**Kick-off: flat joint gear, ratio 50**

Builders of small robot arms ask our dealers for a strain wave (harmonic) gear unit that sits in a joint between motor and link. They bring motor, brake and encoder. We expect 5,000 units a year.

Interfaces are fixed:
- Motor housing, held still: 49 h6 pilot standing 2 mm proud, eight M3 threads 5 mm deep on 43 mm. Its flange is flat, without a seal groove.
- Link: 70 h7 outside, eight M3 bolts on 64 mm passing right through the unit. The link brings its own seal.
- Motor shaft: 11 h6, in its own bearings, with four M3 bolts on 17 mm. Its flange seats 1.8 mm inside the motor mounting face. Some shafts are hollow and run right through, for cables.

Targets:
- Output torque 3.7 N m rated, 12 N m at every start and stop, 23 N m momentarily.
- The link hangs on the unit alone: 37 N m of tilting moment, 270 N radially and 270 N axially.
- At most 20 mm long and 370 g.
- 10,000 hours at rated torque and 2,000 r/min input, both directions.
- Lost motion at most 1.5 arcmin.
- Grease stays in, in any attitude, once motor and link are bolted on.

Dealers stock the unit loose and customers fit it without our help. It must hold together until it is bolted in, and nobody outside our works should have to set a bearing.

Works cost should stay under €130, for a dealer price near €350.

We have lathes, machining centres, grinders, gear cutting, broaching, presses and an assembly room. Outside, we can call on foundries, forges, heat treaters, sheet metal shops, plastic and rubber moulders, sinterers, platers, and bearing and seal makers.

## Design

## What the loads ask

The link puts 37 N m of tilt and 270 N each way on the output bearing. The momentary 23 N m loads the gear. Rated running flexes the gear twice per input turn: 2,000 × 2 × 60 × 10,000 = 2.4 × 10⁹ cycles. The flexing steel must therefore stay below its endurance limit.

## Getting torque out to a 64 mm bolt circle

| Layout | At the brief's limits | Verdict |
|---|---|---|
| Cup: the flexible gear's diaphragm runs inward to a boss | A 12 mm passage and a ring of M3 heads make the boss about 24 mm across. That leaves 5 mm of free diaphragm, and 23 N m at 9 mm radius is 2.6 kN | Too stiff; also needs a drive plate out to the link |
| Flexible ring in two toothed rings | No diaphragm, but torque crosses two meshes | More lost motion, another internal gear to cut |
| Hat: the diaphragm runs outward to a flange | 9 mm of free diaphragm; 23 N m at 32 mm is 0.72 kN | Chosen |

The hat's flange lies between link and outer bearing ring, under the customer's eight bolts. The middle stays open for a hollow shaft.

## A bearing nobody has to set

| Bearing | At the brief's limits | Verdict |
|---|---|---|
| Two 5 mm ball rows | About 12 mm remains beside a seal, so the rows stand 7 mm apart: 37,000 / 7 = 5.3 kN each | Too much for thin rows |
| Bought crossed roller bearing in a housing | A 2.5 mm retaining ring adds about 38 g: 20 mm and 368 g | Uses up all the slack |
| Crossed rollers, split outer ring | The customer's bolts would set the preload | Ruled out by the brief |
| Crossed rollers, one-piece rings that are also the housing | Needs a loading hole and plug | Chosen |

Forty 3 × 2.9 mm rollers run on a 52 mm circle, alternately crossed. Ten on each side carry the tilt: 37,000 / (26 × 10) / cos 45° = 201 N on the worst one. Radial and axial force add about 38 and 19 N, giving 258 N. Over the 2.0 mm of raceway that the roller touches, that is about 1,800 MPa, against some 4,000 MPa allowed at standstill.

Rollers enter through a 4.5 mm hole in the inner ring, since a roller is 3.9 mm across its chamfered corners. A pinned plug closes the hole and is ground with the raceway. The 52.6 mm land of the outer ring lets a 52 mm lip seal pass from the rear.

## Teeth for 50 to 1

A two-lobed wave needs two teeth of difference. With 100 flexible teeth in 102 fixed ones, the output turns (100 − 102) / 100 = −1/50 of the input. Module 0.35 gives a 35 mm pitch circle, which fits inside the bearing.

The flanks meet without backlash, for the sake of lost motion. At 23 N m they carry 23,000 / 17.5 = 1.3 kN. I estimate that ten teeth per lobe share it, or 66 N each. The tube flares from its diaphragm, so the teeth are relieved both ways from a crown 1.7 mm behind their front.

## A wall that flexes for good

Tube and diaphragm are 0.15 mm thick. Shear at 23 N m is 23,000 / (2π × 17.03² × 0.15) = 84 MPa; at the 12 N m starts it is 44 MPa. I estimate 245 MPa of alternating bending at the knee, against about 390 MPa of endurance for tempered 42CrMo4. A thicker wall or shorter diaphragm would raise the bending.

## The wave generator

The cam lifts a thin ball bearing by 0.28 mm. The bearing is bought complete, as we could not make it within the cost aim. For the same reason the cam's outline is four tangent arcs, milled in the same holding as its bore, not a ground oval.

The bearing comes with 0.02 mm of radial play, and the cam's press takes up half. I estimate 11,600 hours at rated load with that fit. The motor must supply 3.7 / 50 = 0.074 N m before losses, perhaps 0.11 N m with them.

## Joining spline and inner ring

The circular spline's spigot centres it in the inner ring with 0.01 mm of play. Eight M2 screws hold the tilt: 4 × 37,000 / (8 × 43) = 430 N each, plus 34 N of axial force. Tightened to 0.55 N m, each clamps with about 1.4 kN.

Gear torque bypasses these screws. It goes from the spline straight into the motor housing: 23,000 / 21.5 = 1.1 kN, held by friction under eight M3 bolts. At a friction of 0.15 that takes 1,070 / (8 × 0.15) = 0.9 kN of clamping each; class 8.8 gives about 2 kN.

## Pieces at 5,000 a year

| Piece | Material | Process | What it asks of the shape |
|---|---|---|---|
| Outer and inner ring | 100Cr6 | Forged, turned, drilled, raceway induction hardened, ground | A relief at the bottom of each V |
| Loading plug | 100Cr6 | Turned, ground, milled, hardened, V ground in its ring | A stop and a flat to clock it |
| Circular spline | Ductile iron | Turned from cast bar, teeth broached, ground | Plain bores at both ends of the teeth |
| Flexspline | 42CrMo4 | Tempered forging, turned, hobbed while thick, finished on a mandrel | A straight bore for the mandrel |
| Cam | 42CrMo4 | Turned from tempered bar, oval milled | Oval and bore reached from one side |
| Separator, 40 per unit | PA6 | Injection moulded | Parting at its waist |

Bought: flexible bearing, rollers, plug pin, slotted dowels, screws, lip seal and O-rings. There are no cables or hoses.

## Keeping the grease in

The lip seal runs on the inner ring's 48 mm land, at only π × 0.048 × 40 / 60 = 0.1 m/s, so NBR will do. O-rings close the flange joint, the spigot joint and the motor face. The last sits in a 0.45 mm groove that squeezes its 0.6 mm cord by 25 %.

## Order of assembly and service

1. Press the lip seal into the outer ring from the rear, then insert the inner ring.
2. Feed rollers and separators through the hole; fit plug and pin.
3. Fit the spigot O-ring, circular spline, four dowels and eight screws from the front. The spline shuts the pin in.
4. Grease the teeth. Fit the flange O-ring, flexspline, one dowel and four countersunk M2 screws from the rear, springing the flexspline's rim slightly oval so that its teeth pass. These screws keep the set together until it is bolted in.
5. Press the bearing on the cam and ease both in from the front, turning them. Check that the two mesh zones lie opposite each other.
6. Lay in the face O-ring.

The wave generator comes out at the front. The plug pin can be driven out from the rear once the flexspline and the circular spline are off.

## Check against the brief

| Target | Verdict |
|---|---|
| Motor, link and shaft interfaces, through passage | Motor and shaft met: 49 h6 standing 2 mm proud, eight M3 5 mm deep on 43 mm; 11 H7 right through, four M3 on 17 mm, 1.8 mm inside the motor face. Link bolts met: eight on 64 mm. Link fit open: the link's bore finds the 70 h7 only beyond the 2.4 mm flange, which is 69.9 mm across. Unless the buyer confirms a deeper bore, the flange must become 70 h7 too |
| Ratio 50 | Met |
| 3.7, 12 and 23 N m | To be tested; tube shear is 84 MPa at most |
| 37 N m, 270 N each way | To be tested; rollers and spline screws hold by calculation |
| 20 mm, 370 g | Met: 17.5 mm, 330 g |
| 10,000 hours | Flexspline to be tested in both directions; estimate 245 MPa at the knee, against 390. Before release that stress must be calculated in detail, and an endurance run must prove the flexspline. Flexible bearing to be tested; estimate 11,600. Output bearing not met with 37 N m of tilt all the time: I estimate that it falls short. Before release it needs larger rollers, at some cost in length and weight, unless the link's actual tilts, each counted for as long as it lasts, are shown to leave it 10,000 hours. The model still has the 3 × 2.9 mm rollers |
| Lost motion 1.5 arcmin | To be tested |
| Grease tightness | To be tested |
| Holds together; no bearing to set | No setting: met. Only the flexspline's grip holds the wave generator until the shaft is bolted on: to be tested |
| €130 | Not costed; quotes and our own machining times must be added up before release. Served by the bought bearing, milled cam and broached iron spline |

Trade-offs I accept:
- Bearing life drops steeply if the flexible bearing runs tight, so cams must be sorted.
- The flexspline counts on no surface treatment.
- The gear can be driven backward, so the joint needs the customer's brake.
- Only 0.25 mm of metal stands between the face groove and the spline's mouth.

A question to the buyer: what tilts does the link put on the unit over its 10,000 hours, and for how long each? A plain average would hide the heaviest, which cost the rollers most life.

design.py (build123d, millimetres) builds the pieces and their assembly, and ends with product, the parts list, where each made piece names the folder of its shop programs. Its other words: bodies: what moves as one, the first standing still; joins: how the copies of a body hold; joints: a tree, each at 0 in the pose drawn; flexible: thin and springy; couples: gears, screws, belts and cables; order: each copy with the way it comes from, and how far; show: about six seconds of the product at work; stands: false if it is held, hung or bolted down; mounted: what a wall, door or bench holds; hosted: borne by the machine named in part_of; part_of: the larger machine; carries: the load of its use; yearly: how many are made in a year; spec: the ratings, loads, sizes and flows of such a product; aside: pushed off its place meanwhile.

FILE: design.py
"""Ultra-flat hat-type strain wave gear unit, size 14, 50 to 1.

The user's motor shaft carries the cam; the unit itself has no motor, brake, encoder, board or cable.
The rings are drawn about Z, with z = 0 on the unit's rear face; angles run anticlockwise from the top, seen from the front.
"""
import math

from build123d import *


# Unit
OUTSIDE_D = 70  # size 14 hat unit interface: pilot 70 h7
FLANGE_Z = 2.4  # the seam between flexspline and outer ring
RING_Z = 15.5  # front of the outer ring
FRONT_Z = 17.5  # front of the circular spline
BOLTS, BOLT_CIRCLE, BOLT_D = 8, 64, 3.5  # size 14 hat unit interface: M3 through bolts
EDGE, LEAD_IN = 0.15, 0.3
PILOT_PLAY = 0.01  # H6/g5, at both spigots and the loading plug
DRILL_POINT = 118

# Threads: major diameter, pitch
M2, M3 = (2, 0.4), (3, 0.5)

# Wave generator
WAVE_Z = 15.7  # front of cam, bearing and flexspline
WAVE_BORE, WAVE_D, INNER_LAND_D, OUTER_LAND_D = 25, 33.9, 26.7, 31.2  # the flexible bearing, when round
BALLS, BALL_CIRCLE = 23, 29.2
WAVE_WIDTH, BALL_D = 4, 3
BALL_Z = WAVE_Z - WAVE_WIDTH / 2
GROOVE_R = 0.52 * BALL_D
WAVE_PLAY = 0.02  # the bearing's radial play as bought, ISO 5753 C3; the cam's press takes up half of it
CAGE_BORE, CAGE_D, CAGE_POCKET = 27.6, 30.4, 3.4
CAGE_BACK, CAGE_PRONG = 2.4, 0.95  # from the balls' middle; the prongs close to 2.8 and snap over the balls
WAVE = 0.28  # the cam's lift: out at the long axis, and as far in at the short one
OVAL_OFFSET = WAVE / (1 - math.sqrt(0.5))
CAM_PRESS = 0.01  # cams are sorted by girth to leave the bearing 0.005 to 0.015 of play, and by lift to suit a pair of splines
CAM_BORE, CAM_CHAMFER = 11, 0.5  # motor shaft 11 h6 in 11 H7
CAM_SHOULDER_D, CAM_SHOULDER, CAM_REAR_CHAMFER = 26.4, 0.6, 1
CAM_FLANGE_D, CAM_FLANGE = 29.5, 0.6  # it stands 0.2 behind the cage and keeps it in the bearing
CAM_REAR_Z = WAVE_Z - WAVE_WIDTH - CAM_SHOULDER - CAM_FLANGE
CAM_HOLES, CAM_CIRCLE = 4, 17  # M3, for the motor shaft's flange
CAM_ANGLE = 45  # two of its holes lie on the long axis

# Gearing. The tube flares from its diaphragm, so the wave lifts the teeth 0.24 at the rear and 0.32 at the front; they work 0.44 deep.
# The flanks meet without backlash, 13 degrees to each side of the crest; there ten teeth of each lobe lie within 0.005.
RATIO, MODULE = 50, 0.35
FLEX_TEETH, SPLINE_TEETH = 2 * RATIO, 2 * RATIO + 2
PITCH_D = MODULE * FLEX_TEETH
FLEX_ROOT_D, FLEX_TIP_D, FLEX_ROOT_R = 34.5, 35.5, 0.14
PRESSURE_ANGLE, FLEX_SPACE = 25, 0.52
FACE_WIDTH, CROWN_Z = 3.8, 14  # the teeth are relieved both ways from their crown, so that the flare puts no load on their ends
LEAD_RELIEF, FRONT_TIP_D, REAR_TIP_D = 0.025, 35.4, 35.2  # the spaces run that much deeper toward the front, and the tips fall to both ends
RIM_LIFT, TIP_ROOM = 0.3, 0.05  # the most that the relieved teeth rise, and the room then left at every tip and root
SPLINE_TIP_D, SPLINE_ROOT_D = FLEX_ROOT_D + 2 * (RIM_LIFT + TIP_ROOM), FLEX_TIP_D + 2 * (RIM_LIFT + TIP_ROOM)
SPLINE_WAIST_D, SPLINE_SPACE = 35.7, 0.535  # where a spline's straight flank turns into its arc, and a space's width there
SPLINE_FLANK_ANGLE, SPLINE_FLANK_R, SPLINE_ROOT_R = 22, 0.8, 0.08  # the flank follows the path of the flexspline's tooth

# Flexspline. The wave bends its knee to 245 MPa each way, twice a turn of the cam; as turned, the steel bears 390 for good.
# A thicker wall or a shorter diaphragm raises that. The momentary torque adds 85 MPa of shear.
WALL, KNEE_R = 0.15, 1  # of tube and diaphragm
TUBE_D = WAVE_D + 2 * WALL
DIAPHRAGM_Z = 0.8  # its front, which is also the floor of the socket
RECESS_D, RECESS_R = 52, 0.4  # where the diaphragm ends; the recess behind it keeps it clear of the user's flange
SOCKET_D, SOCKET_GAP = 58.5, 0.1  # it centres the flexspline on the outer ring's spigot, whose end stays clear of its floor
FLANGE_D = OUTSIDE_D - 0.1  # just under the 70 h7 pilot
RIM_RAMP, RIM_CHAMFER = 0.7, 0.2
FLANGE_SCREWS, FLANGE_SCREW_ANGLE = 4, 22.5  # between the bolts; they keep the set together until it is bolted in
FLANGE_SCREW_LENGTH, FLANGE_HEAD_D, FLANGE_SCREW_HOLE, FLANGE_SINK_D = 6, 4.48, 2.4, 4.6  # ISO 10642 M2
FLANGE_DOWELS, FLANGE_DOWEL_ANGLE = 1, 67.5  # it only clocks the flange, and goes in when that is seated

# Crossed roller bearing
ROLLERS, ROLLER_D, ROLLER_LENGTH, ROLLER_EDGE = 40, 3, 2.9, 0.2  # picked in micrometre grades for a light preload
ROLLER_CIRCLE, ROLLER_Z = 52, 6.4  # the outer raceway's land lets the lip seal pass
RING_GAP, RELIEF = 0.6, 0.8  # between the rings' lands; width of the groove at the bottom of each V
VEE = ROLLER_D / math.sqrt(2)  # from the rollers' middle to the apex of each V
OUTER_BORE, INNER_D = ROLLER_CIRCLE + RING_GAP, ROLLER_CIRCLE - RING_GAP
OUTER_REAR_Z = DIAPHRAGM_Z + SOCKET_GAP
LIP_BORE = 49.4
INNER_BORE, INNER_REAR_Z, INNER_FRONT_Z = 38, 3, 12.5
INNER_STEP_Z, INNER_STEP_R = 9.3, 0.2  # where the raceway's land steps down to the seal's
SEPARATOR_D, SEPARATOR_LENGTH, SEPARATOR_R = 2.8, 2, 1.6
SEPARATOR_WAIST = 1.03  # sorted to leave 1 to 1.9 of slack in the whole track, too little for one to turn over
SADDLE_ANGLE = 45  # from the gate to the saddles' axes, so that its stub lies in a free corner of the track, off the raceways

# Loading plug. It is reamed with the inner ring, and after hardening pinned in and ground with it, so the raceway runs across it without a step.
PLUG_ANGLE, PLUG_D, PLUG_SEAT, PLUG_END = 15, 4.5, 19.6, 25.6  # its head stops on a flat seat in the ring's bore
PLUG_HEAD_D, PLUG_HEAD, PLUG_FLAT = 6, 1, 2.5  # the head's flat lies against the end of that seat and clocks the V
PLUG_NECK_D, PLUG_NECK = 4.2, 0.5  # relief under the head
SEAT_WIDTH, SEAT_R, SEAT_PLAY = 9.2, 1.5, 0.02
PLUG_RELIEF_ANGLE = 60
PLUG_RELIEF_DEPTH = RELIEF / 2 / math.tan(math.radians(PLUG_RELIEF_ANGLE / 2))
PIN_D, PIN_LENGTH, PIN_LEAD, PIN_LEAD_ANGLE = 2, 8, 0.35, 15  # ISO 8734, m6 in H7
PIN_R, PIN_Z = 21.5, 3.4  # it is driven in from the front, down to where the reaming ends, and the circular spline shuts it in
PIN_DRILL = 1.8  # runs on to the rear face, so that the pin can be driven out

# Circular spline
PILOT_D, PILOT_CHAMFER = 49, 0.3  # size 14 hat unit interface: front pilot 49 h6
MOUTH_D = 36.3  # the plain bores ahead of the teeth and behind them let the broach pass
SPIGOT_Z, TEETH_Z = 9.5, 11.6  # the rear ends of spigot and teeth
SPLINE_CIRCLE = 43
MOUNTS, MOUNT_ANGLE = 8, 30  # size 14 hat unit interface: M3, 5 deep
SPLINE_SCREWS, COUNTERBORE_D = 8, 4
SPLINE_SCREW_LENGTH, SPLINE_SCREW_HOLE, COUNTERBORE_DEPTH = 6, 2.2, 2.3
SPLINE_DOWELS, SPLINE_DOWEL_ANGLE, ENTRY_D = 4, 60, 2.3
ENTRY_DEPTH = 2.5  # of the wider mouth that leads each dowel in from the front, once the spigot is home

# Slotted spring pins, ISO 8752, as they sit in plain drilled holes
DOWEL_D, DOWEL_LENGTH, DOWEL_WALL, DOWEL_TAPER, DOWEL_SLOT = 2, 5, 0.4, 0.45, 0.24
DOWEL_PROUD, DOWEL_DEPTH = 2, 3.4  # out of the bearing's rings, and the depth of their holes

# Blind threads
M2_DEPTH, M2_DRILL_DEPTH = 4, 4.7
FLANGE_THREAD_DEPTH, FLANGE_DRILL_DEPTH = 4.5, 5.5

# Seals; the grease that they keep in is not drawn
SEAL_BORE, SEAL_D, SEAL_WIDTH, SEAL_Z = 48, 52, 2.5, 9.8  # a seal maker's special size, pressed in from the rear up to the ring's lip
SEAL_WALL, SEAL_LIP, SEAL_GRIP = 0.6, 0.4, 0.1  # the grip is on both shaft and housing; the steel case in the rubber is not drawn
SEAL_LEAD, SEAL_SEAT_R = 0.9, 0.4  # length of the lead-in cones on shaft and housing; the seat's corner
FLANGE_RING = (55, 1)  # bore, cord
FLANGE_GROOVE_D, FLANGE_GROOVE_WIDTH, FLANGE_GROOVE_DEPTH = 57, 1.5, 0.65  # in the end of the outer ring's spigot
SPIGOT_RING = (38, 0.6)
SPIGOT_GROOVE_D, SPIGOT_GROOVE_DEPTH = 39.6, 0.45
FACE_RING = (36.5, 0.6)  # stretched onto its groove's inner wall, which holds it until the unit is mounted
FACE_GROOVE_BORE, FACE_GROOVE_D = 36.8, 38.5
FACE_GROOVE_DEPTH = 0.45  # the user's flange squeezes the ring by a quarter


def tan(degrees):
    return math.tan(math.radians(degrees))


def corners(sketch, *points):
    """The vertices of a section that lie at these (radius, z)."""
    return [v for v in sketch.vertices() if any(math.dist((v.X, v.Y), p) < 1e-4 for p in points)]


def raceway(land_d, side):
    """One V with its relief, from the rear to the front, as (radius, z): side 1 in the outer ring, -1 in the inner."""
    apex = ROLLER_CIRCLE / 2 + side * VEE
    mouth, foot = abs(apex - land_d / 2), apex - side * RELIEF / 2
    rear = [(land_d / 2, -mouth), (foot, -RELIEF / 2), (apex, -RELIEF / 2)]
    return [(r, ROLLER_Z + z) for r, z in rear] + [(r, ROLLER_Z - z) for r, z in reversed(rear)]


def blind_hole(d, depth):
    """A drilled hole down from z = 0, with its entry chamfer and the drill's point."""
    with BuildPart() as hole:
        with BuildSketch(Plane.XZ):
            point = d / 2 / tan(DRILL_POINT / 2)
            Polygon((0, 0), (0, -depth - point), (d / 2, -depth), (d / 2, -LEAD_IN), (d / 2 + LEAD_IN, 0), align=None)
        revolve(axis=Axis.Z)
    return hole.part


def tapped_hole(thread, depth, drill_depth):
    """A blind thread down from z = 0, with its entry chamfer and the drilled end below it."""
    major, core = thread[0] / 2, (thread[0] - thread[1]) / 2
    with BuildPart() as hole:
        with BuildSketch(Plane.XZ):
            Polygon((0, 0), (0, -drill_depth - core / tan(DRILL_POINT / 2)), (core, -drill_depth), (core, -depth),
                    (major, -depth), (major, -LEAD_IN), (major + LEAD_IN, 0), align=None)
        revolve(axis=Axis.Z)
    return hole.part


def involute(radius):
    """How far round the flexspline's flank has unwound at that radius, in degrees."""
    pressure = math.acos(PITCH_D / 2 * math.cos(math.radians(PRESSURE_ANGLE)) / radius)
    return math.degrees(math.tan(pressure) - pressure)


def flex_space():
    """One space between the flexspline's teeth, on +X."""
    half = math.degrees(FLEX_SPACE / PITCH_D) - involute(PITCH_D / 2)
    root, middle, top = [Vector(d / 2, 0).rotate(Axis.Z, half + involute(d / 2)) for d in (FLEX_ROOT_D, SPLINE_TIP_D, SPLINE_ROOT_D)]
    with BuildSketch() as space:
        with BuildLine():
            ThreePointArc(root, middle, top)
            Line(root, (root.X, 0))
            Line(top, (top.X, 0))
            mirror(about=Plane.XZ)
        make_face()
        fillet(corners(space, (root.X, root.Y), (root.X, -root.Y)), FLEX_ROOT_R)
    return space.sketch


def spline_opening():
    """The toothed opening of the circular spline; at each end of the cam's long axis a space takes a tooth of the flexspline."""
    waist = Vector(SPLINE_WAIST_D / 2, SPLINE_SPACE / 2)
    root = Vector(SPLINE_ROOT_D / 2, waist.Y - (SPLINE_ROOT_D / 2 - waist.X) * tan(SPLINE_FLANK_ANGLE))
    with BuildSketch() as space:
        with BuildLine():
            Polyline((root.X, 0), root, waist)
            arc = JernArc(waist, waist - root, SPLINE_FLANK_R, -30)
            Line(arc @ 1, ((arc @ 1).X, 0))
            mirror(about=Plane.XZ)
        make_face()
        fillet(corners(space, (root.X, root.Y), (root.X, -root.Y)), SPLINE_ROOT_R)
    with BuildSketch() as opening:
        Circle(SPLINE_TIP_D / 2)
        with PolarLocations(0, SPLINE_TEETH, CAM_ANGLE):
            add(space.sketch)
    return opening.sketch


def oval_arcs(mean_d):
    """The wave's outline as four tangent quarter arcs (centre, radius, start angle), as long as a circle of mean_d; the long axis is X."""
    return [(Vector(way * OVAL_OFFSET, 0).rotate(Axis.Z, turn), mean_d / 2 - way * OVAL_OFFSET * math.sqrt(0.5), turn - 45)
            for turn, way in ((0, 1), (90, -1), (180, 1), (270, -1))]


def oval_point(mean_d, angle):
    """Where the wave's outline lies in that direction."""
    centre, radius, _ = oval_arcs(mean_d)[round(angle / 90) % 4]
    way = Vector(1, 0).rotate(Axis.Z, angle)
    return way * (centre.dot(way) + math.sqrt(radius ** 2 - centre.cross(way).length ** 2))


def make_outer_ring():
    with BuildPart() as ring:
        with BuildSketch(Plane.XZ) as section:
            spigot_r, seat_z = (SOCKET_D - PILOT_PLAY) / 2, SEAL_Z + SEAL_WIDTH
            Polygon((OUTER_BORE / 2, OUTER_REAR_Z), (spigot_r, OUTER_REAR_Z), (spigot_r, FLANGE_Z), (OUTSIDE_D / 2, FLANGE_Z),
                    (OUTSIDE_D / 2, RING_Z), (LIP_BORE / 2, RING_Z), (LIP_BORE / 2, seat_z), (SEAL_D / 2, seat_z), (SEAL_D / 2, SEAL_Z),
                    (OUTER_BORE / 2, SEAL_Z - SEAL_LEAD), *reversed(raceway(OUTER_BORE, 1)), align=None)
            chamfer(corners(section, (OUTSIDE_D / 2, FLANGE_Z), (OUTSIDE_D / 2, RING_Z)), EDGE)
            chamfer(corners(section, (OUTER_BORE / 2, OUTER_REAR_Z), (spigot_r, OUTER_REAR_Z), (LIP_BORE / 2, RING_Z)), LEAD_IN)
            fillet(corners(section, (SEAL_D / 2, seat_z)), SEAL_SEAT_R)
            with Locations((FLANGE_GROOVE_D / 2, OUTER_REAR_Z)):
                Rectangle(FLANGE_GROOVE_WIDTH, FLANGE_GROOVE_DEPTH, align=(Align.MAX, Align.MIN), mode=Mode.SUBTRACT)
        revolve(axis=Axis.Z)
        with Locations((0, 0, RING_Z)), PolarLocations(BOLT_CIRCLE / 2, BOLTS):
            Hole(BOLT_D / 2)
        thread = tapped_hole(M2, FLANGE_THREAD_DEPTH, FLANGE_DRILL_DEPTH)
        with Locations((0, 0, FLANGE_Z)), PolarLocations(BOLT_CIRCLE / 2, FLANGE_SCREWS, FLANGE_SCREW_ANGLE):
            add(thread, rotation=(180, 0, 0), mode=Mode.SUBTRACT)
        dowel_hole = blind_hole(DOWEL_D, DOWEL_DEPTH)
        with Locations((0, 0, FLANGE_Z)), PolarLocations(BOLT_CIRCLE / 2, FLANGE_DOWELS, FLANGE_DOWEL_ANGLE):
            add(dowel_hole, rotation=(180, 0, 0), mode=Mode.SUBTRACT)
    return ring.part


def make_inner_ring():
    """The loading hole lies on +X."""
    with BuildPart() as ring:
        with BuildSketch(Plane.XZ) as section:
            groove_z = INNER_FRONT_Z - SPIGOT_GROOVE_DEPTH
            Polygon((INNER_BORE / 2, INNER_REAR_Z), (INNER_D / 2, INNER_REAR_Z), *raceway(INNER_D, -1), (INNER_D / 2, INNER_STEP_Z),
                    (SEAL_BORE / 2, INNER_STEP_Z), (SEAL_BORE / 2, INNER_FRONT_Z - SEAL_LEAD), (SEAL_BORE / 2 - LEAD_IN, INNER_FRONT_Z),
                    (SPIGOT_GROOVE_D / 2, INNER_FRONT_Z), (SPIGOT_GROOVE_D / 2, groove_z), (INNER_BORE / 2, groove_z), align=None)
            chamfer(corners(section, (INNER_BORE / 2, INNER_REAR_Z), (INNER_D / 2, INNER_REAR_Z), (INNER_D / 2, INNER_STEP_Z)), LEAD_IN)
            chamfer(corners(section, (INNER_BORE / 2, groove_z)), EDGE)
            fillet(corners(section, (SEAL_BORE / 2, INNER_STEP_Z)), INNER_STEP_R)
        revolve(axis=Axis.Z)
        with BuildSketch(Plane.XY.offset(INNER_REAR_Z)):
            with Locations((PLUG_SEAT, 0)):
                RectangleRounded(SEAT_WIDTH, SEAT_WIDTH, SEAT_R, align=(Align.MAX, Align.CENTER))
        extrude(amount=ROLLER_Z + PLUG_FLAT + SEAT_PLAY - INNER_REAR_Z, mode=Mode.SUBTRACT)
        with BuildSketch(Plane.YZ):
            with Locations((0, ROLLER_Z)):
                Circle(PLUG_D / 2)
        extrude(amount=INNER_D, mode=Mode.SUBTRACT)
        with Locations((PIN_R, 0, INNER_FRONT_Z)):
            CounterSinkHole(PIN_D / 2, PIN_D / 2 + LEAD_IN, INNER_FRONT_Z - PIN_Z, counter_sink_angle=90)
            Hole(PIN_DRILL / 2)
        thread = tapped_hole(M2, M2_DEPTH, M2_DRILL_DEPTH)
        with Locations((0, 0, INNER_FRONT_Z)), PolarLocations(SPLINE_CIRCLE / 2, SPLINE_SCREWS, -PLUG_ANGLE):
            add(thread, mode=Mode.SUBTRACT)
        dowel_hole = blind_hole(DOWEL_D, DOWEL_DEPTH)
        with Locations((0, 0, INNER_FRONT_Z)), PolarLocations(SPLINE_CIRCLE / 2, SPLINE_DOWELS, SPLINE_DOWEL_ANGLE - PLUG_ANGLE):
            add(dowel_hole, mode=Mode.SUBTRACT)
    return ring.part


def make_loading_plug():
    """It lies as in the inner ring, and its end carries the raceway across the loading hole."""
    with BuildPart() as plug:
        with BuildSketch(Plane.XY.offset(ROLLER_Z)) as section:
            back, body_r, neck_end = PLUG_SEAT - PLUG_HEAD, (PLUG_D - PILOT_PLAY) / 2, PLUG_SEAT + PLUG_NECK
            Polygon((back, 0), (PLUG_END, 0), (PLUG_END, body_r), (neck_end, body_r), (neck_end, PLUG_NECK_D / 2), (PLUG_SEAT, PLUG_NECK_D / 2),
                    (PLUG_SEAT, PLUG_HEAD_D / 2), (back, PLUG_HEAD_D / 2), align=None)
            chamfer(corners(section, (PLUG_END, body_r)), LEAD_IN)
        revolve(axis=Axis((0, 0, ROLLER_Z), (1, 0, 0)))
        split(bisect_by=Plane.XY.offset(ROLLER_Z + PLUG_FLAT), keep=Keep.BOTTOM)
        with BuildSketch(Plane.XZ):
            with Locations((ROLLER_CIRCLE / 2, ROLLER_Z)):
                Rectangle(ROLLER_D, ROLLER_D, rotation=45)
                foot = RELIEF / 2 - VEE
                Polygon((foot, RELIEF / 2), (foot - PLUG_RELIEF_DEPTH, 0), (foot, -RELIEF / 2), align=None)
        revolve(axis=Axis.Z, mode=Mode.SUBTRACT)
        with Locations((PIN_R, 0, ROLLER_Z)):
            Hole(PIN_D / 2)
    return plug.part


def make_roller_separator():
    """A disc with a saddle on each face, the two at right angles; its gate is on +X."""
    with BuildPart() as separator:
        Cylinder(SEPARATOR_D / 2, SEPARATOR_LENGTH)
        for way, rotation in ((1, (0, 90, 0)), (-1, (90, 0, 0))):
            with Locations(Pos(0, 0, way * (SEPARATOR_WAIST / 2 + SEPARATOR_R)) * Rot(0, 0, SADDLE_ANGLE)):
                Cylinder(SEPARATOR_R, 2 * SEPARATOR_D, rotation=rotation, mode=Mode.SUBTRACT)
    return separator.part


def make_circular_spline():
    with BuildPart() as spline:
        with BuildSketch(Plane.XZ) as section:
            spigot_r, flare = (INNER_BORE - PILOT_PLAY) / 2, (MOUTH_D - SPLINE_TIP_D) / 2
            Polygon((MOUTH_D / 2, SPIGOT_Z), (spigot_r, SPIGOT_Z), (spigot_r, INNER_FRONT_Z), (PILOT_D / 2, INNER_FRONT_Z),
                    (PILOT_D / 2, FRONT_Z), (MOUTH_D / 2, FRONT_Z), (MOUTH_D / 2, WAVE_Z + flare), (SPLINE_TIP_D / 2, WAVE_Z),
                    (SPLINE_TIP_D / 2, TEETH_Z), (MOUTH_D / 2, TEETH_Z - flare), align=None)
            chamfer(corners(section, (spigot_r, SPIGOT_Z), (PILOT_D / 2, INNER_FRONT_Z)), LEAD_IN)
            chamfer(corners(section, (PILOT_D / 2, FRONT_Z)), PILOT_CHAMFER)
            with Locations((FACE_GROOVE_D / 2, FRONT_Z)):
                Rectangle((FACE_GROOVE_D - FACE_GROOVE_BORE) / 2, FACE_GROOVE_DEPTH, align=Align.MAX, mode=Mode.SUBTRACT)
        revolve(axis=Axis.Z)
        with Locations((0, 0, FRONT_Z)):
            with PolarLocations(SPLINE_CIRCLE / 2, SPLINE_SCREWS):
                CounterBoreHole(SPLINE_SCREW_HOLE / 2, COUNTERBORE_D / 2, COUNTERBORE_DEPTH)
            with PolarLocations(SPLINE_CIRCLE / 2, MOUNTS, MOUNT_ANGLE):
                Hole(M3[0] / 2)
            with PolarLocations(SPLINE_CIRCLE / 2, SPLINE_DOWELS, SPLINE_DOWEL_ANGLE):
                Hole(ENTRY_D / 2, ENTRY_DEPTH)
                with Locations((0, 0, -ENTRY_DEPTH)):
                    CounterSinkHole(DOWEL_D / 2, ENTRY_D / 2, counter_sink_angle=DRILL_POINT)
        extrude(spline_opening(), amount=FRONT_Z, mode=Mode.SUBTRACT)
    return spline.part


def make_flexspline():
    # The wave generator springs its rim into mesh at the long axis, and 0.12 or more clear at the short one.
    # It is drawn round, as machined, so its tips stand 0.15 into the spline's all round
    with BuildPart() as space:
        with BuildSketch(Plane.XY.offset(CROWN_Z)) as profile:
            add(flex_space())
        extrude(amount=WAVE_Z - FACE_WIDTH - RIM_RAMP - CROWN_Z)
        fall = Vector(-LEAD_RELIEF, 0, WAVE_Z - CROWN_Z)
        extrude(profile.sketch, amount=2 * fall.length, dir=fall.normalized())
    with BuildPart() as flexspline:
        with BuildSketch(Plane.XZ) as section:
            floor_z, rim_z = DIAPHRAGM_Z - WALL, WAVE_Z - FACE_WIDTH
            Polygon((RECESS_D / 2, 0), (FLANGE_D / 2, 0), (FLANGE_D / 2, FLANGE_Z), (SOCKET_D / 2, FLANGE_Z), (SOCKET_D / 2, DIAPHRAGM_Z),
                    (TUBE_D / 2, DIAPHRAGM_Z), (TUBE_D / 2, rim_z - RIM_RAMP), (REAR_TIP_D / 2, rim_z), (FLEX_TIP_D / 2, CROWN_Z),
                    (FRONT_TIP_D / 2, WAVE_Z), (WAVE_D / 2, WAVE_Z), (WAVE_D / 2, floor_z), (RECESS_D / 2, floor_z), align=None)
            fillet(corners(section, (TUBE_D / 2, DIAPHRAGM_Z)), KNEE_R)
            fillet(corners(section, (WAVE_D / 2, floor_z)), KNEE_R + WALL)
            fillet(corners(section, (RECESS_D / 2, floor_z)), RECESS_R)
            chamfer(corners(section, (FLANGE_D / 2, FLANGE_Z), (SOCKET_D / 2, FLANGE_Z), (RECESS_D / 2, 0), (WAVE_D / 2, WAVE_Z)), EDGE)
            chamfer(corners(section, (FLANGE_D / 2, 0)), LEAD_IN)
            chamfer(corners(section, (FRONT_TIP_D / 2, WAVE_Z)), RIM_CHAMFER)
        revolve(axis=Axis.Z)
        with PolarLocations(BOLT_CIRCLE / 2, BOLTS):
            Hole(BOLT_D / 2)
        with PolarLocations(BOLT_CIRCLE / 2, FLANGE_DOWELS, FLANGE_DOWEL_ANGLE), Locations(Rot(180, 0, 0)):
            CounterSinkHole(DOWEL_D / 2, DOWEL_D / 2 + LEAD_IN, counter_sink_angle=90)
        with PolarLocations(BOLT_CIRCLE / 2, FLANGE_SCREWS, FLANGE_SCREW_ANGLE), Locations(Rot(180, 0, 0)):
            CounterSinkHole(FLANGE_SCREW_HOLE / 2, FLANGE_SINK_D / 2, counter_sink_angle=90)
        with PolarLocations(0, FLEX_TEETH):
            add(space.part, mode=Mode.SUBTRACT)
    return flexspline.part


def make_cam():
    with BuildPart() as cam:
        with BuildSketch(Plane.XY.offset(WAVE_Z)):
            with BuildLine():
                for centre, radius, start in oval_arcs(WAVE_BORE + CAM_PRESS):
                    CenterArc(centre, radius, start, 90)
            make_face()
        extrude(amount=-WAVE_WIDTH)
        chamfer(cam.faces().sort_by(Axis.Z)[-1].edges(), LEAD_IN)
        with BuildSketch(Plane.XY.offset(WAVE_Z - WAVE_WIDTH)):
            Circle(CAM_SHOULDER_D / 2)
        extrude(amount=-CAM_SHOULDER)
        with BuildSketch(Plane.XY.offset(CAM_REAR_Z)):
            Circle(CAM_FLANGE_D / 2)
        extrude(amount=CAM_FLANGE)
        with Locations((0, 0, WAVE_Z)):
            CounterSinkHole(CAM_BORE / 2, CAM_BORE / 2 + CAM_CHAMFER, counter_sink_angle=90)
            with PolarLocations(CAM_CIRCLE / 2, CAM_HOLES):
                Hole(M3[0] / 2)
        with Locations(Pos(0, 0, CAM_REAR_Z) * Rot(180, 0, 0)):
            CounterSinkHole(CAM_BORE / 2, CAM_BORE / 2 + CAM_REAR_CHAMFER, counter_sink_angle=90)
    return cam.part


def race_section(seat_d, land_d, side):
    """The section of a ring of the flexible bearing: side 1 the outer, -1 the inner."""
    with BuildSketch() as section:
        with Locations(((seat_d + land_d) / 4, BALL_Z)):
            Rectangle(abs(seat_d - land_d) / 2, WAVE_WIDTH)
        fillet(section.vertices().group_by(Axis.X)[-1 if side > 0 else 0], LEAD_IN)
        with Locations((BALL_CIRCLE / 2 - side * (GROOVE_R - BALL_D / 2 - WAVE_PLAY / 4), BALL_Z)):
            Circle(GROOVE_R, mode=Mode.SUBTRACT)
    return section.sketch


def make_wave_inner_race():
    """Oval, as it sits on the cam."""
    section = race_section(WAVE_BORE, INNER_LAND_D, -1)
    with BuildPart() as race:
        for centre, shift, start in oval_arcs(0):
            way = Vector(1, 0).rotate(Axis.Z, start)
            plane = Plane(origin=centre + way * shift, x_dir=way, z_dir=way.cross(Vector(0, 0, 1)))
            revolve(plane * section, Axis(centre, (0, 0, 1)), 90)
    return race.part


def make_wave_outer_race():
    # It turns and flexes with the flexspline, and like it is drawn round: the balls at the long axis stand WAVE into it
    section = race_section(WAVE_D, OUTER_LAND_D, 1)
    with BuildPart() as race:
        revolve(Plane.XZ * section, Axis.Z)
    return race.part


def make_wave_ball():
    with BuildPart() as ball:
        Sphere(BALL_D / 2)
    return ball.part


def make_wave_cage():
    """A crown: its back ring lies behind the balls and its prongs reach between and round them."""
    with BuildPart() as cage:
        with BuildSketch(Plane.XY.offset(BALL_Z - CAGE_BACK)):
            Circle(CAGE_D / 2)
            Circle(CAGE_BORE / 2, mode=Mode.SUBTRACT)
        extrude(amount=CAGE_BACK + CAGE_PRONG)
        with Locations((0, 0, BALL_Z)), PolarLocations(BALL_CIRCLE / 2, BALLS):
            Cylinder(CAGE_POCKET / 2, BALL_D, rotation=(0, 90, 0), mode=Mode.SUBTRACT)
    return cage.part


def make_lip_seal():
    """A ring of U section, open toward the rollers; its chamfered back goes in first."""
    with BuildPart() as seal:
        with BuildSketch(Plane.XZ) as section:
            outer, shaft, back = SEAL_D / 2 + SEAL_GRIP, SEAL_BORE / 2, SEAL_WIDTH - SEAL_WALL
            lip, heel = shaft - SEAL_GRIP, shaft + SEAL_LIP
            Polygon((outer, 0), (outer, SEAL_WIDTH), (heel, SEAL_WIDTH), (lip, SEAL_LIP), (shaft + SEAL_GRIP, SEAL_GRIP), (heel, SEAL_GRIP),
                    (heel + SEAL_LIP, back), (outer - SEAL_WALL, back), (outer - SEAL_WALL, 0), align=None)
            chamfer(corners(section, (outer, SEAL_WIDTH)), SEAL_SEAT_R + SEAL_GRIP)
        revolve(axis=Axis.Z)
    return seal.part


def o_ring(bore, cord):
    with BuildPart() as ring:
        Torus((bore + cord) / 2, cord / 2)
    return ring.part


def make_flange_o_ring():
    return o_ring(*FLANGE_RING)


def make_spigot_o_ring():
    return o_ring(*SPIGOT_RING)


def make_face_o_ring():
    return o_ring(*FACE_RING)


def make_roller():
    with BuildPart() as roller:
        Cylinder(ROLLER_D / 2, ROLLER_LENGTH)
        chamfer(roller.edges().filter_by(GeomType.CIRCLE), ROLLER_EDGE)
    return roller.part


def make_dowel():
    """It stands on z = 0, its slot toward +Y."""
    with BuildPart() as pin:
        with BuildSketch(Plane.XZ):
            bore, end = DOWEL_D / 2 - DOWEL_WALL, (DOWEL_D - DOWEL_WALL) / 2
            Polygon((bore, 0), (end, 0), (DOWEL_D / 2, DOWEL_TAPER), (DOWEL_D / 2, DOWEL_LENGTH - DOWEL_TAPER), (end, DOWEL_LENGTH),
                    (bore, DOWEL_LENGTH), align=None)
        revolve(axis=Axis.Z)
        Box(DOWEL_SLOT, DOWEL_D, DOWEL_LENGTH, align=(Align.CENTER, Align.MIN, Align.MIN), mode=Mode.SUBTRACT)
    return pin.part


def make_plug_pin():
    """It stands on its lead, at z = 0."""
    with BuildPart() as pin:
        with BuildSketch(Plane.XZ) as section:
            Polygon((0, 0), (PIN_D / 2 - PIN_LEAD * tan(PIN_LEAD_ANGLE), 0), (PIN_D / 2, PIN_LEAD), (PIN_D / 2, PIN_LENGTH), (0, PIN_LENGTH), align=None)
            fillet(corners(section, (PIN_D / 2, PIN_LENGTH)), EDGE)
        revolve(axis=Axis.Z)
    return pin.part


def make_spline_screw():
    """ISO 4762 M2."""
    head_d, head, key, socket = 3.8, 2, 1.5, 1.1
    with BuildPart() as screw:
        Cylinder(head_d / 2, head, align=(Align.CENTER, Align.CENTER, Align.MIN))
        Cylinder(M2[0] / 2, SPLINE_SCREW_LENGTH, align=(Align.CENTER, Align.CENTER, Align.MAX))
        ends = screw.edges().filter_by(GeomType.CIRCLE).sort_by(Axis.Z)
        chamfer([ends[0], ends[-1]], M2[1] / 2)
        with BuildSketch(Plane.XY.offset(head)):
            RegularPolygon(key / 2, 6, major_radius=False)
        extrude(amount=-socket, mode=Mode.SUBTRACT)
    return screw.part


def make_flange_screw():
    """ISO 10642 M2."""
    key, socket = 1.3, 0.75
    with BuildPart() as screw:
        with BuildSketch(Plane.XZ) as section:
            shank, head = M2[0] / 2, FLANGE_HEAD_D / 2
            Polygon((0, 0), (0, -FLANGE_SCREW_LENGTH), (shank, -FLANGE_SCREW_LENGTH), (shank, shank - head), (head, 0), align=None)
            chamfer(corners(section, (shank, -FLANGE_SCREW_LENGTH)), M2[1] / 2)
        revolve(axis=Axis.Z)
        with BuildSketch():
            RegularPolygon(key / 2, 6, major_radius=False)
        extrude(amount=-socket, mode=Mode.SUBTRACT)
    return screw.part


# The unit stands on its rim, its front toward -x.
UNIT = Pos(FRONT_Z, 0, OUTSIDE_D / 2) * Rot(0, -90, 0)
LOADING = UNIT * Rot(0, 0, PLUG_ANGLE)
INPUT = UNIT * Rot(0, 0, CAM_ANGLE)
ROLLER_STEP = 360 / ROLLERS
FACE_RING_Z = FRONT_Z - FACE_GROOVE_DEPTH + FACE_RING[1] / 2
FLANGE_HEAD_Z = (FLANGE_SINK_D - FLANGE_HEAD_D) / 2


def around(circle, count, start, z):
    """Places spaced evenly on a circle of the unit."""
    return [UNIT * Rot(0, 0, start + 360 * k / count) * Pos(circle / 2, 0, z) for k in range(count)]


if __name__ == "__main__":
    roller, separator, ball, dowel = make_roller(), make_roller_separator(), make_wave_ball(), make_dowel()
    spline_screw, flange_screw = make_spline_screw(), make_flange_screw()
    roller_places = around(ROLLER_CIRCLE, ROLLERS, PLUG_ANGLE, ROLLER_Z)
    separator_places = around(ROLLER_CIRCLE, ROLLERS, PLUG_ANGLE + ROLLER_STEP / 2, ROLLER_Z)
    assembly = Compound(children=[
        UNIT * make_circular_spline(),  # Circular spline-1
        LOADING * make_inner_ring(),  # Inner ring-1
        LOADING * make_loading_plug(),  # Loading plug-1
        LOADING * Pos(PIN_R, 0, PIN_Z) * make_plug_pin(),  # Plug pin-1
        UNIT * make_outer_ring(),  # Outer ring-1
        UNIT * make_flexspline(),  # Flexspline-1
        INPUT * make_cam(),  # Cam-1
        INPUT * make_wave_inner_race(),  # Wave inner race-1
        UNIT * make_wave_outer_race(),  # Wave outer race-1
        UNIT * make_wave_cage(),  # Wave cage-1
        *[INPUT * Pos(0, 0, BALL_Z) * Pos(oval_point(BALL_CIRCLE, 360 * k / BALLS - CAM_ANGLE)) * ball for k in range(BALLS)],  # Wave ball
        *[place * Rot(0, 45 + 90 * (k % 2), 0) * roller for k, place in enumerate(roller_places)],  # Roller
        *[place * Rot(0, 45 - SADDLE_ANGLE + 90 * (k % 2), 0) * Rot(-90, 0, 0) * separator for k, place in enumerate(separator_places)],  # Roller separator
        *[place * spline_screw for place in around(SPLINE_CIRCLE, SPLINE_SCREWS, 0, FRONT_Z - COUNTERBORE_DEPTH)],  # Spline screw
        *[place * Rot(180, 0, 0) * flange_screw for place in around(BOLT_CIRCLE, FLANGE_SCREWS, FLANGE_SCREW_ANGLE, FLANGE_HEAD_Z)],  # Flange screw
        *[place * dowel for place in around(SPLINE_CIRCLE, SPLINE_DOWELS, SPLINE_DOWEL_ANGLE, INNER_FRONT_Z + DOWEL_PROUD - DOWEL_LENGTH)],  # Spline dowel
        *[place * dowel for place in around(BOLT_CIRCLE, FLANGE_DOWELS, FLANGE_DOWEL_ANGLE, FLANGE_Z - DOWEL_PROUD)],  # Flange dowel
        UNIT * Pos(0, 0, SEAL_Z) * make_lip_seal(),  # Lip seal-1
        UNIT * Pos(0, 0, (DIAPHRAGM_Z + OUTER_REAR_Z + FLANGE_GROOVE_DEPTH) / 2) * make_flange_o_ring(),  # Flange O-ring-1
        UNIT * Pos(0, 0, INNER_FRONT_Z - SPIGOT_GROOVE_DEPTH / 2) * make_spigot_o_ring(),  # Spigot O-ring-1
        UNIT * Pos(0, 0, FACE_RING_Z) * make_face_o_ring(),  # Face O-ring-1
    ])


def copies(name, count):
    return [f"{name}-{k + 1}" for k in range(count)]


def spot(z, radius=0, angle=0):
    """A point of the unit, in the product's frame."""
    return [round(v, 3) for v in (UNIT * Rot(0, 0, angle) * Pos(radius, 0, z)).position]


def tapped(thread, circle, count, start, z0, z1):
    places = [p.position for p in PolarLocations(circle / 2, count, start).local_locations]
    return [{"male": False, "d": thread[0], "pitch": thread[1], "from": [p.X, p.Y, z0], "to": [p.X, p.Y, z1]} for p in places]


FRONT, REAR = [-1, 0, 0], [1, 0, 0]
INWARD = Vector(spot(0)) - Vector(spot(0, 1, PLUG_ANGLE))
THROUGH_BORE = [list(INWARD * (ROLLER_CIRCLE / 4)), [FRONT_Z, 0, 0]]
WAVE_BEARING = f"flexible ball bearing {WAVE_BORE} x {WAVE_D} x {WAVE_WIDTH}, radial play C3"
DOWEL = {"bought": f"slotted spring pin ISO 8752 {DOWEL_D} x {DOWEL_LENGTH}, heavy duty, 2.82 kN", "material": "spring steel",
         "finish": "oiled spring steel", "flexible": True, "grams": 0.07}
WAVE_CORE = ["Wave inner race-1", "Wave cage-1", *copies("Wave ball", BALLS)]
TRACK = [name for pair in zip(copies("Roller", ROLLERS), copies("Roller separator", ROLLERS)) for name in pair]
NEIGHBOURS, TRACK_GAP = 10, 0.06
MOMENTARY_TORQUE, TILT_MOMENT, FORCE = 23, 37, 270  # N m, N m, N radial or axial; the rated torque is 3.7 N m, and 12 at start and stop
ROLLER_SPEED = (1 + VEE / ROLLER_CIRCLE) / 2  # of the roller set, as a share of the outer ring's


def loaded(k):
    """The step that feeds a roller or separator through the loading hole and pushes it round to its place."""
    step = {"put": [TRACK[k]], "path": THROUGH_BORE}
    return {**step, "turn": {"at": spot(0), "axis": FRONT, "angle": -k * ROLLER_STEP / 2}}


def closed_up(k):
    """How far the k-th piece from the loading hole is pushed along the track."""
    along = Vector(spot(0, 1, PLUG_ANGLE + 90 + k * ROLLER_STEP / 2)) - Vector(spot(0))
    return list(along * math.copysign((NEIGHBOURS - abs(k)) * TRACK_GAP, k))


def turned(output, seconds):
    """The cam turns until the outer ring has gone that far the other way."""
    return {"move": {"input": round(output * RATIO), "rollers": -round(output * ROLLER_SPEED, 1)}, "seconds": seconds, "steady": True}


product = {
    "name": "Ultra-flat hat-type strain wave gear unit, size 14, 50 to 1",
    "yearly": 5000,
    "pieces": {
        "Circular spline": {"folder": "circular_spline", "material": "ductile iron", "finish": "bright steel",
                            "threads": tapped(M3, SPLINE_CIRCLE, MOUNTS, MOUNT_ANGLE, FRONT_Z, INNER_FRONT_Z)},
        "Inner ring": {"folder": "inner_ring", "material": "bearing steel 100Cr6", "finish": "bright steel"},
        "Loading plug": {"folder": "loading_plug", "material": "bearing steel 100Cr6", "finish": "bright steel"},
        "Outer ring": {"folder": "outer_ring", "material": "bearing steel 100Cr6", "finish": "bright steel"},
        "Flexspline": {"folder": "flexspline", "material": "alloy steel 42CrMo4", "finish": "bright steel",
                       "flexible": True},
        "Cam": {"folder": "cam", "material": "alloy steel 42CrMo4", "finish": "bright steel",
                "threads": tapped(M3, CAM_CIRCLE, CAM_HOLES, 0, WAVE_Z, CAM_REAR_Z)},
        "Roller separator": {"folder": "roller_separator", "material": "PA6", "finish": "white plastic"},
        "Wave inner race": {"bought": WAVE_BEARING, "material": "bearing steel", "finish": "bright steel", "grams": 1.8},
        "Wave outer race": {"bought": WAVE_BEARING, "material": "bearing steel", "finish": "bright steel", "grams": 3.6},
        "Wave ball": {"bought": WAVE_BEARING, "material": "bearing steel", "finish": "chrome", "grams": 0.11},
        "Wave cage": {"bought": WAVE_BEARING, "material": "PA6-GF30", "finish": "black plastic", "grams": 0.2},
        "Roller": {"bought": f"cylindrical bearing roller {ROLLER_D} x {ROLLER_LENGTH}, hardened and lapped", "material": "bearing steel", "finish": "bright steel", "grams": 0.16},
        "Plug pin": {"bought": f"hardened dowel pin {PIN_D} m6 x {PIN_LENGTH}, steel, ISO 8734", "material": "hardened steel, 60 HRC", "finish": "ground steel", "grams": 0.2},
        "Spline dowel": DOWEL,
        "Flange dowel": DOWEL,
        "Spline screw": {"bought": f"ISO4762 M2x{SPLINE_SCREW_LENGTH}", "finish": "bright steel"},  # class 12.9, 0.55 N m, with threadlocker
        "Flange screw": {"bought": f"ISO10642 M2x{FLANGE_SCREW_LENGTH}", "finish": "bright steel"},  # class 10.9, 0.3 N m, with threadlocker
        "Lip seal": {"bought": f"rotary lip seal {SEAL_BORE} x {SEAL_D} x {SEAL_WIDTH}, NBR on a steel case", "material": "rubber NBR", "finish": "black rubber", "grams": 1.4},
        "Flange O-ring": {"bought": "ORING {}x{}".format(*FLANGE_RING)},
        "Spigot O-ring": {"bought": "ORING {}x{}".format(*SPIGOT_RING)},
        "Face O-ring": {"bought": "ORING {}x{}".format(*FACE_RING)},
    },
    "bodies": {
        "frame": ["Circular spline-1", "Inner ring-1"],
        "output": ["Outer ring-1", "Flexspline-1", "Wave outer race-1", "Lip seal-1", "Flange O-ring-1",
                   *copies("Flange screw", FLANGE_SCREWS), *copies("Flange dowel", FLANGE_DOWELS)],
        "roller set": TRACK,
        "wave generator": ["Cam-1", *WAVE_CORE],
    },
    "joins": [
        ["Wave inner race-1", "Cam-1", "press"],  # keyed by the oval, against the shoulder, and bonded too with retaining compound
        *[["Plug pin-1", part, "press"] for part in ("Inner ring-1", "Loading plug-1")],
        ["Lip seal-1", "Outer ring-1", "press"],
        ["Face O-ring-1", "Circular spline-1", "press"],
        *[[name, part, "press"] for name in copies("Spline dowel", SPLINE_DOWELS) for part in ("Inner ring-1", "Circular spline-1")],
        *[[name, part, "press"] for name in copies("Flange dowel", FLANGE_DOWELS) for part in ("Outer ring-1", "Flexspline-1")],
    ],
    "joints": [
        {"name": "input", "type": "hinge", "on": "frame", "moves": "wave generator", "at": spot(BALL_Z), "axis": FRONT, "hosted": True},
        {"name": "output", "type": "hinge", "on": "frame", "moves": "output", "at": spot(ROLLER_Z), "axis": FRONT},
        {"name": "rollers", "type": "hinge", "on": "frame", "moves": "roller set", "at": spot(ROLLER_Z), "axis": FRONT},
    ],
    "couples": [
        # The cam has no teeth: through its bearing it holds the flexspline's teeth in those of the circular spline
        {"follows": "output", "drive": "input", "ratio": (FLEX_TEETH - SPLINE_TEETH) / FLEX_TEETH, "between": ["Flexspline-1", "Cam-1"]},
    ],
    "order": [
        {"put": ["Outer ring-1"]},
        {"put": ["Lip seal-1"], "from": REAR, "travel": 15},
        {"put": ["Inner ring-1"], "from": REAR, "travel": 15},
        *[loaded(k) for k in (*range(len(TRACK) - 2, 0, -1), -1)],
        {"put": [TRACK[0]], "path": THROUGH_BORE, "aside": {TRACK[k]: closed_up(k) for k in range(1 - NEIGHBOURS, NEIGHBOURS) if k}},
        {"put": ["Loading plug-1"], "path": THROUGH_BORE},
        {"put": ["Plug pin-1"], "from": FRONT, "travel": 15},
        {"put": ["Spigot O-ring-1"], "from": FRONT, "travel": 15},
        {"put": ["Circular spline-1"], "from": FRONT, "travel": 15},
        {"put": copies("Spline dowel", SPLINE_DOWELS), "from": FRONT, "travel": 15},
        {"put": copies("Spline screw", SPLINE_SCREWS), "from": FRONT, "travel": 15},
        {"put": ["Flange O-ring-1"], "from": REAR, "travel": 15},
        {"put": ["Flexspline-1"], "from": REAR, "travel": 20},
        {"put": copies("Flange dowel", FLANGE_DOWELS), "from": REAR, "travel": 15},
        {"put": copies("Flange screw", FLANGE_SCREWS), "from": REAR, "travel": 15},
        {"group": "wave generator", "steps": [{"put": ["Cam-1"]}, {"put": [*WAVE_CORE, "Wave outer race-1"], "from": FRONT, "travel": 10}]},
        {"put": ["@wave generator"], "from": FRONT, "travel": 15},
        {"put": ["Face O-ring-1"], "from": FRONT, "travel": 10},
    ],
    "show": [turned(360 / RATIO, 2), turned(90, 5)],
    "stands": False,
    "mounted": ["Circular spline-1"],
    "part_of": "robot joint",
    "carries": [{"on": ["Outer ring-1"], "newtons": FORCE}, {"on": ["Outer ring-1"], "newtons": FORCE, "way": REAR}],
    "spec": {"size": [FRONT_Z, OUTSIDE_D, OUTSIDE_D], "grams": 330,
             "loads": [{"joint": "output", "newton_metres": MOMENTARY_TORQUE},
                       {"on": "Outer ring-1", "newtons": FORCE, "way": [0, 0, -1], "at": spot(ROLLER_Z - 1000 * TILT_MOMENT / FORCE)}],
             "mates": [["Outer ring-1", f"PCD {BOLT_CIRCLE}"], ["Circular spline-1", f"PCD {SPLINE_CIRCLE}"], ["Cam-1", f"PCD {CAM_CIRCLE}"]]},
}
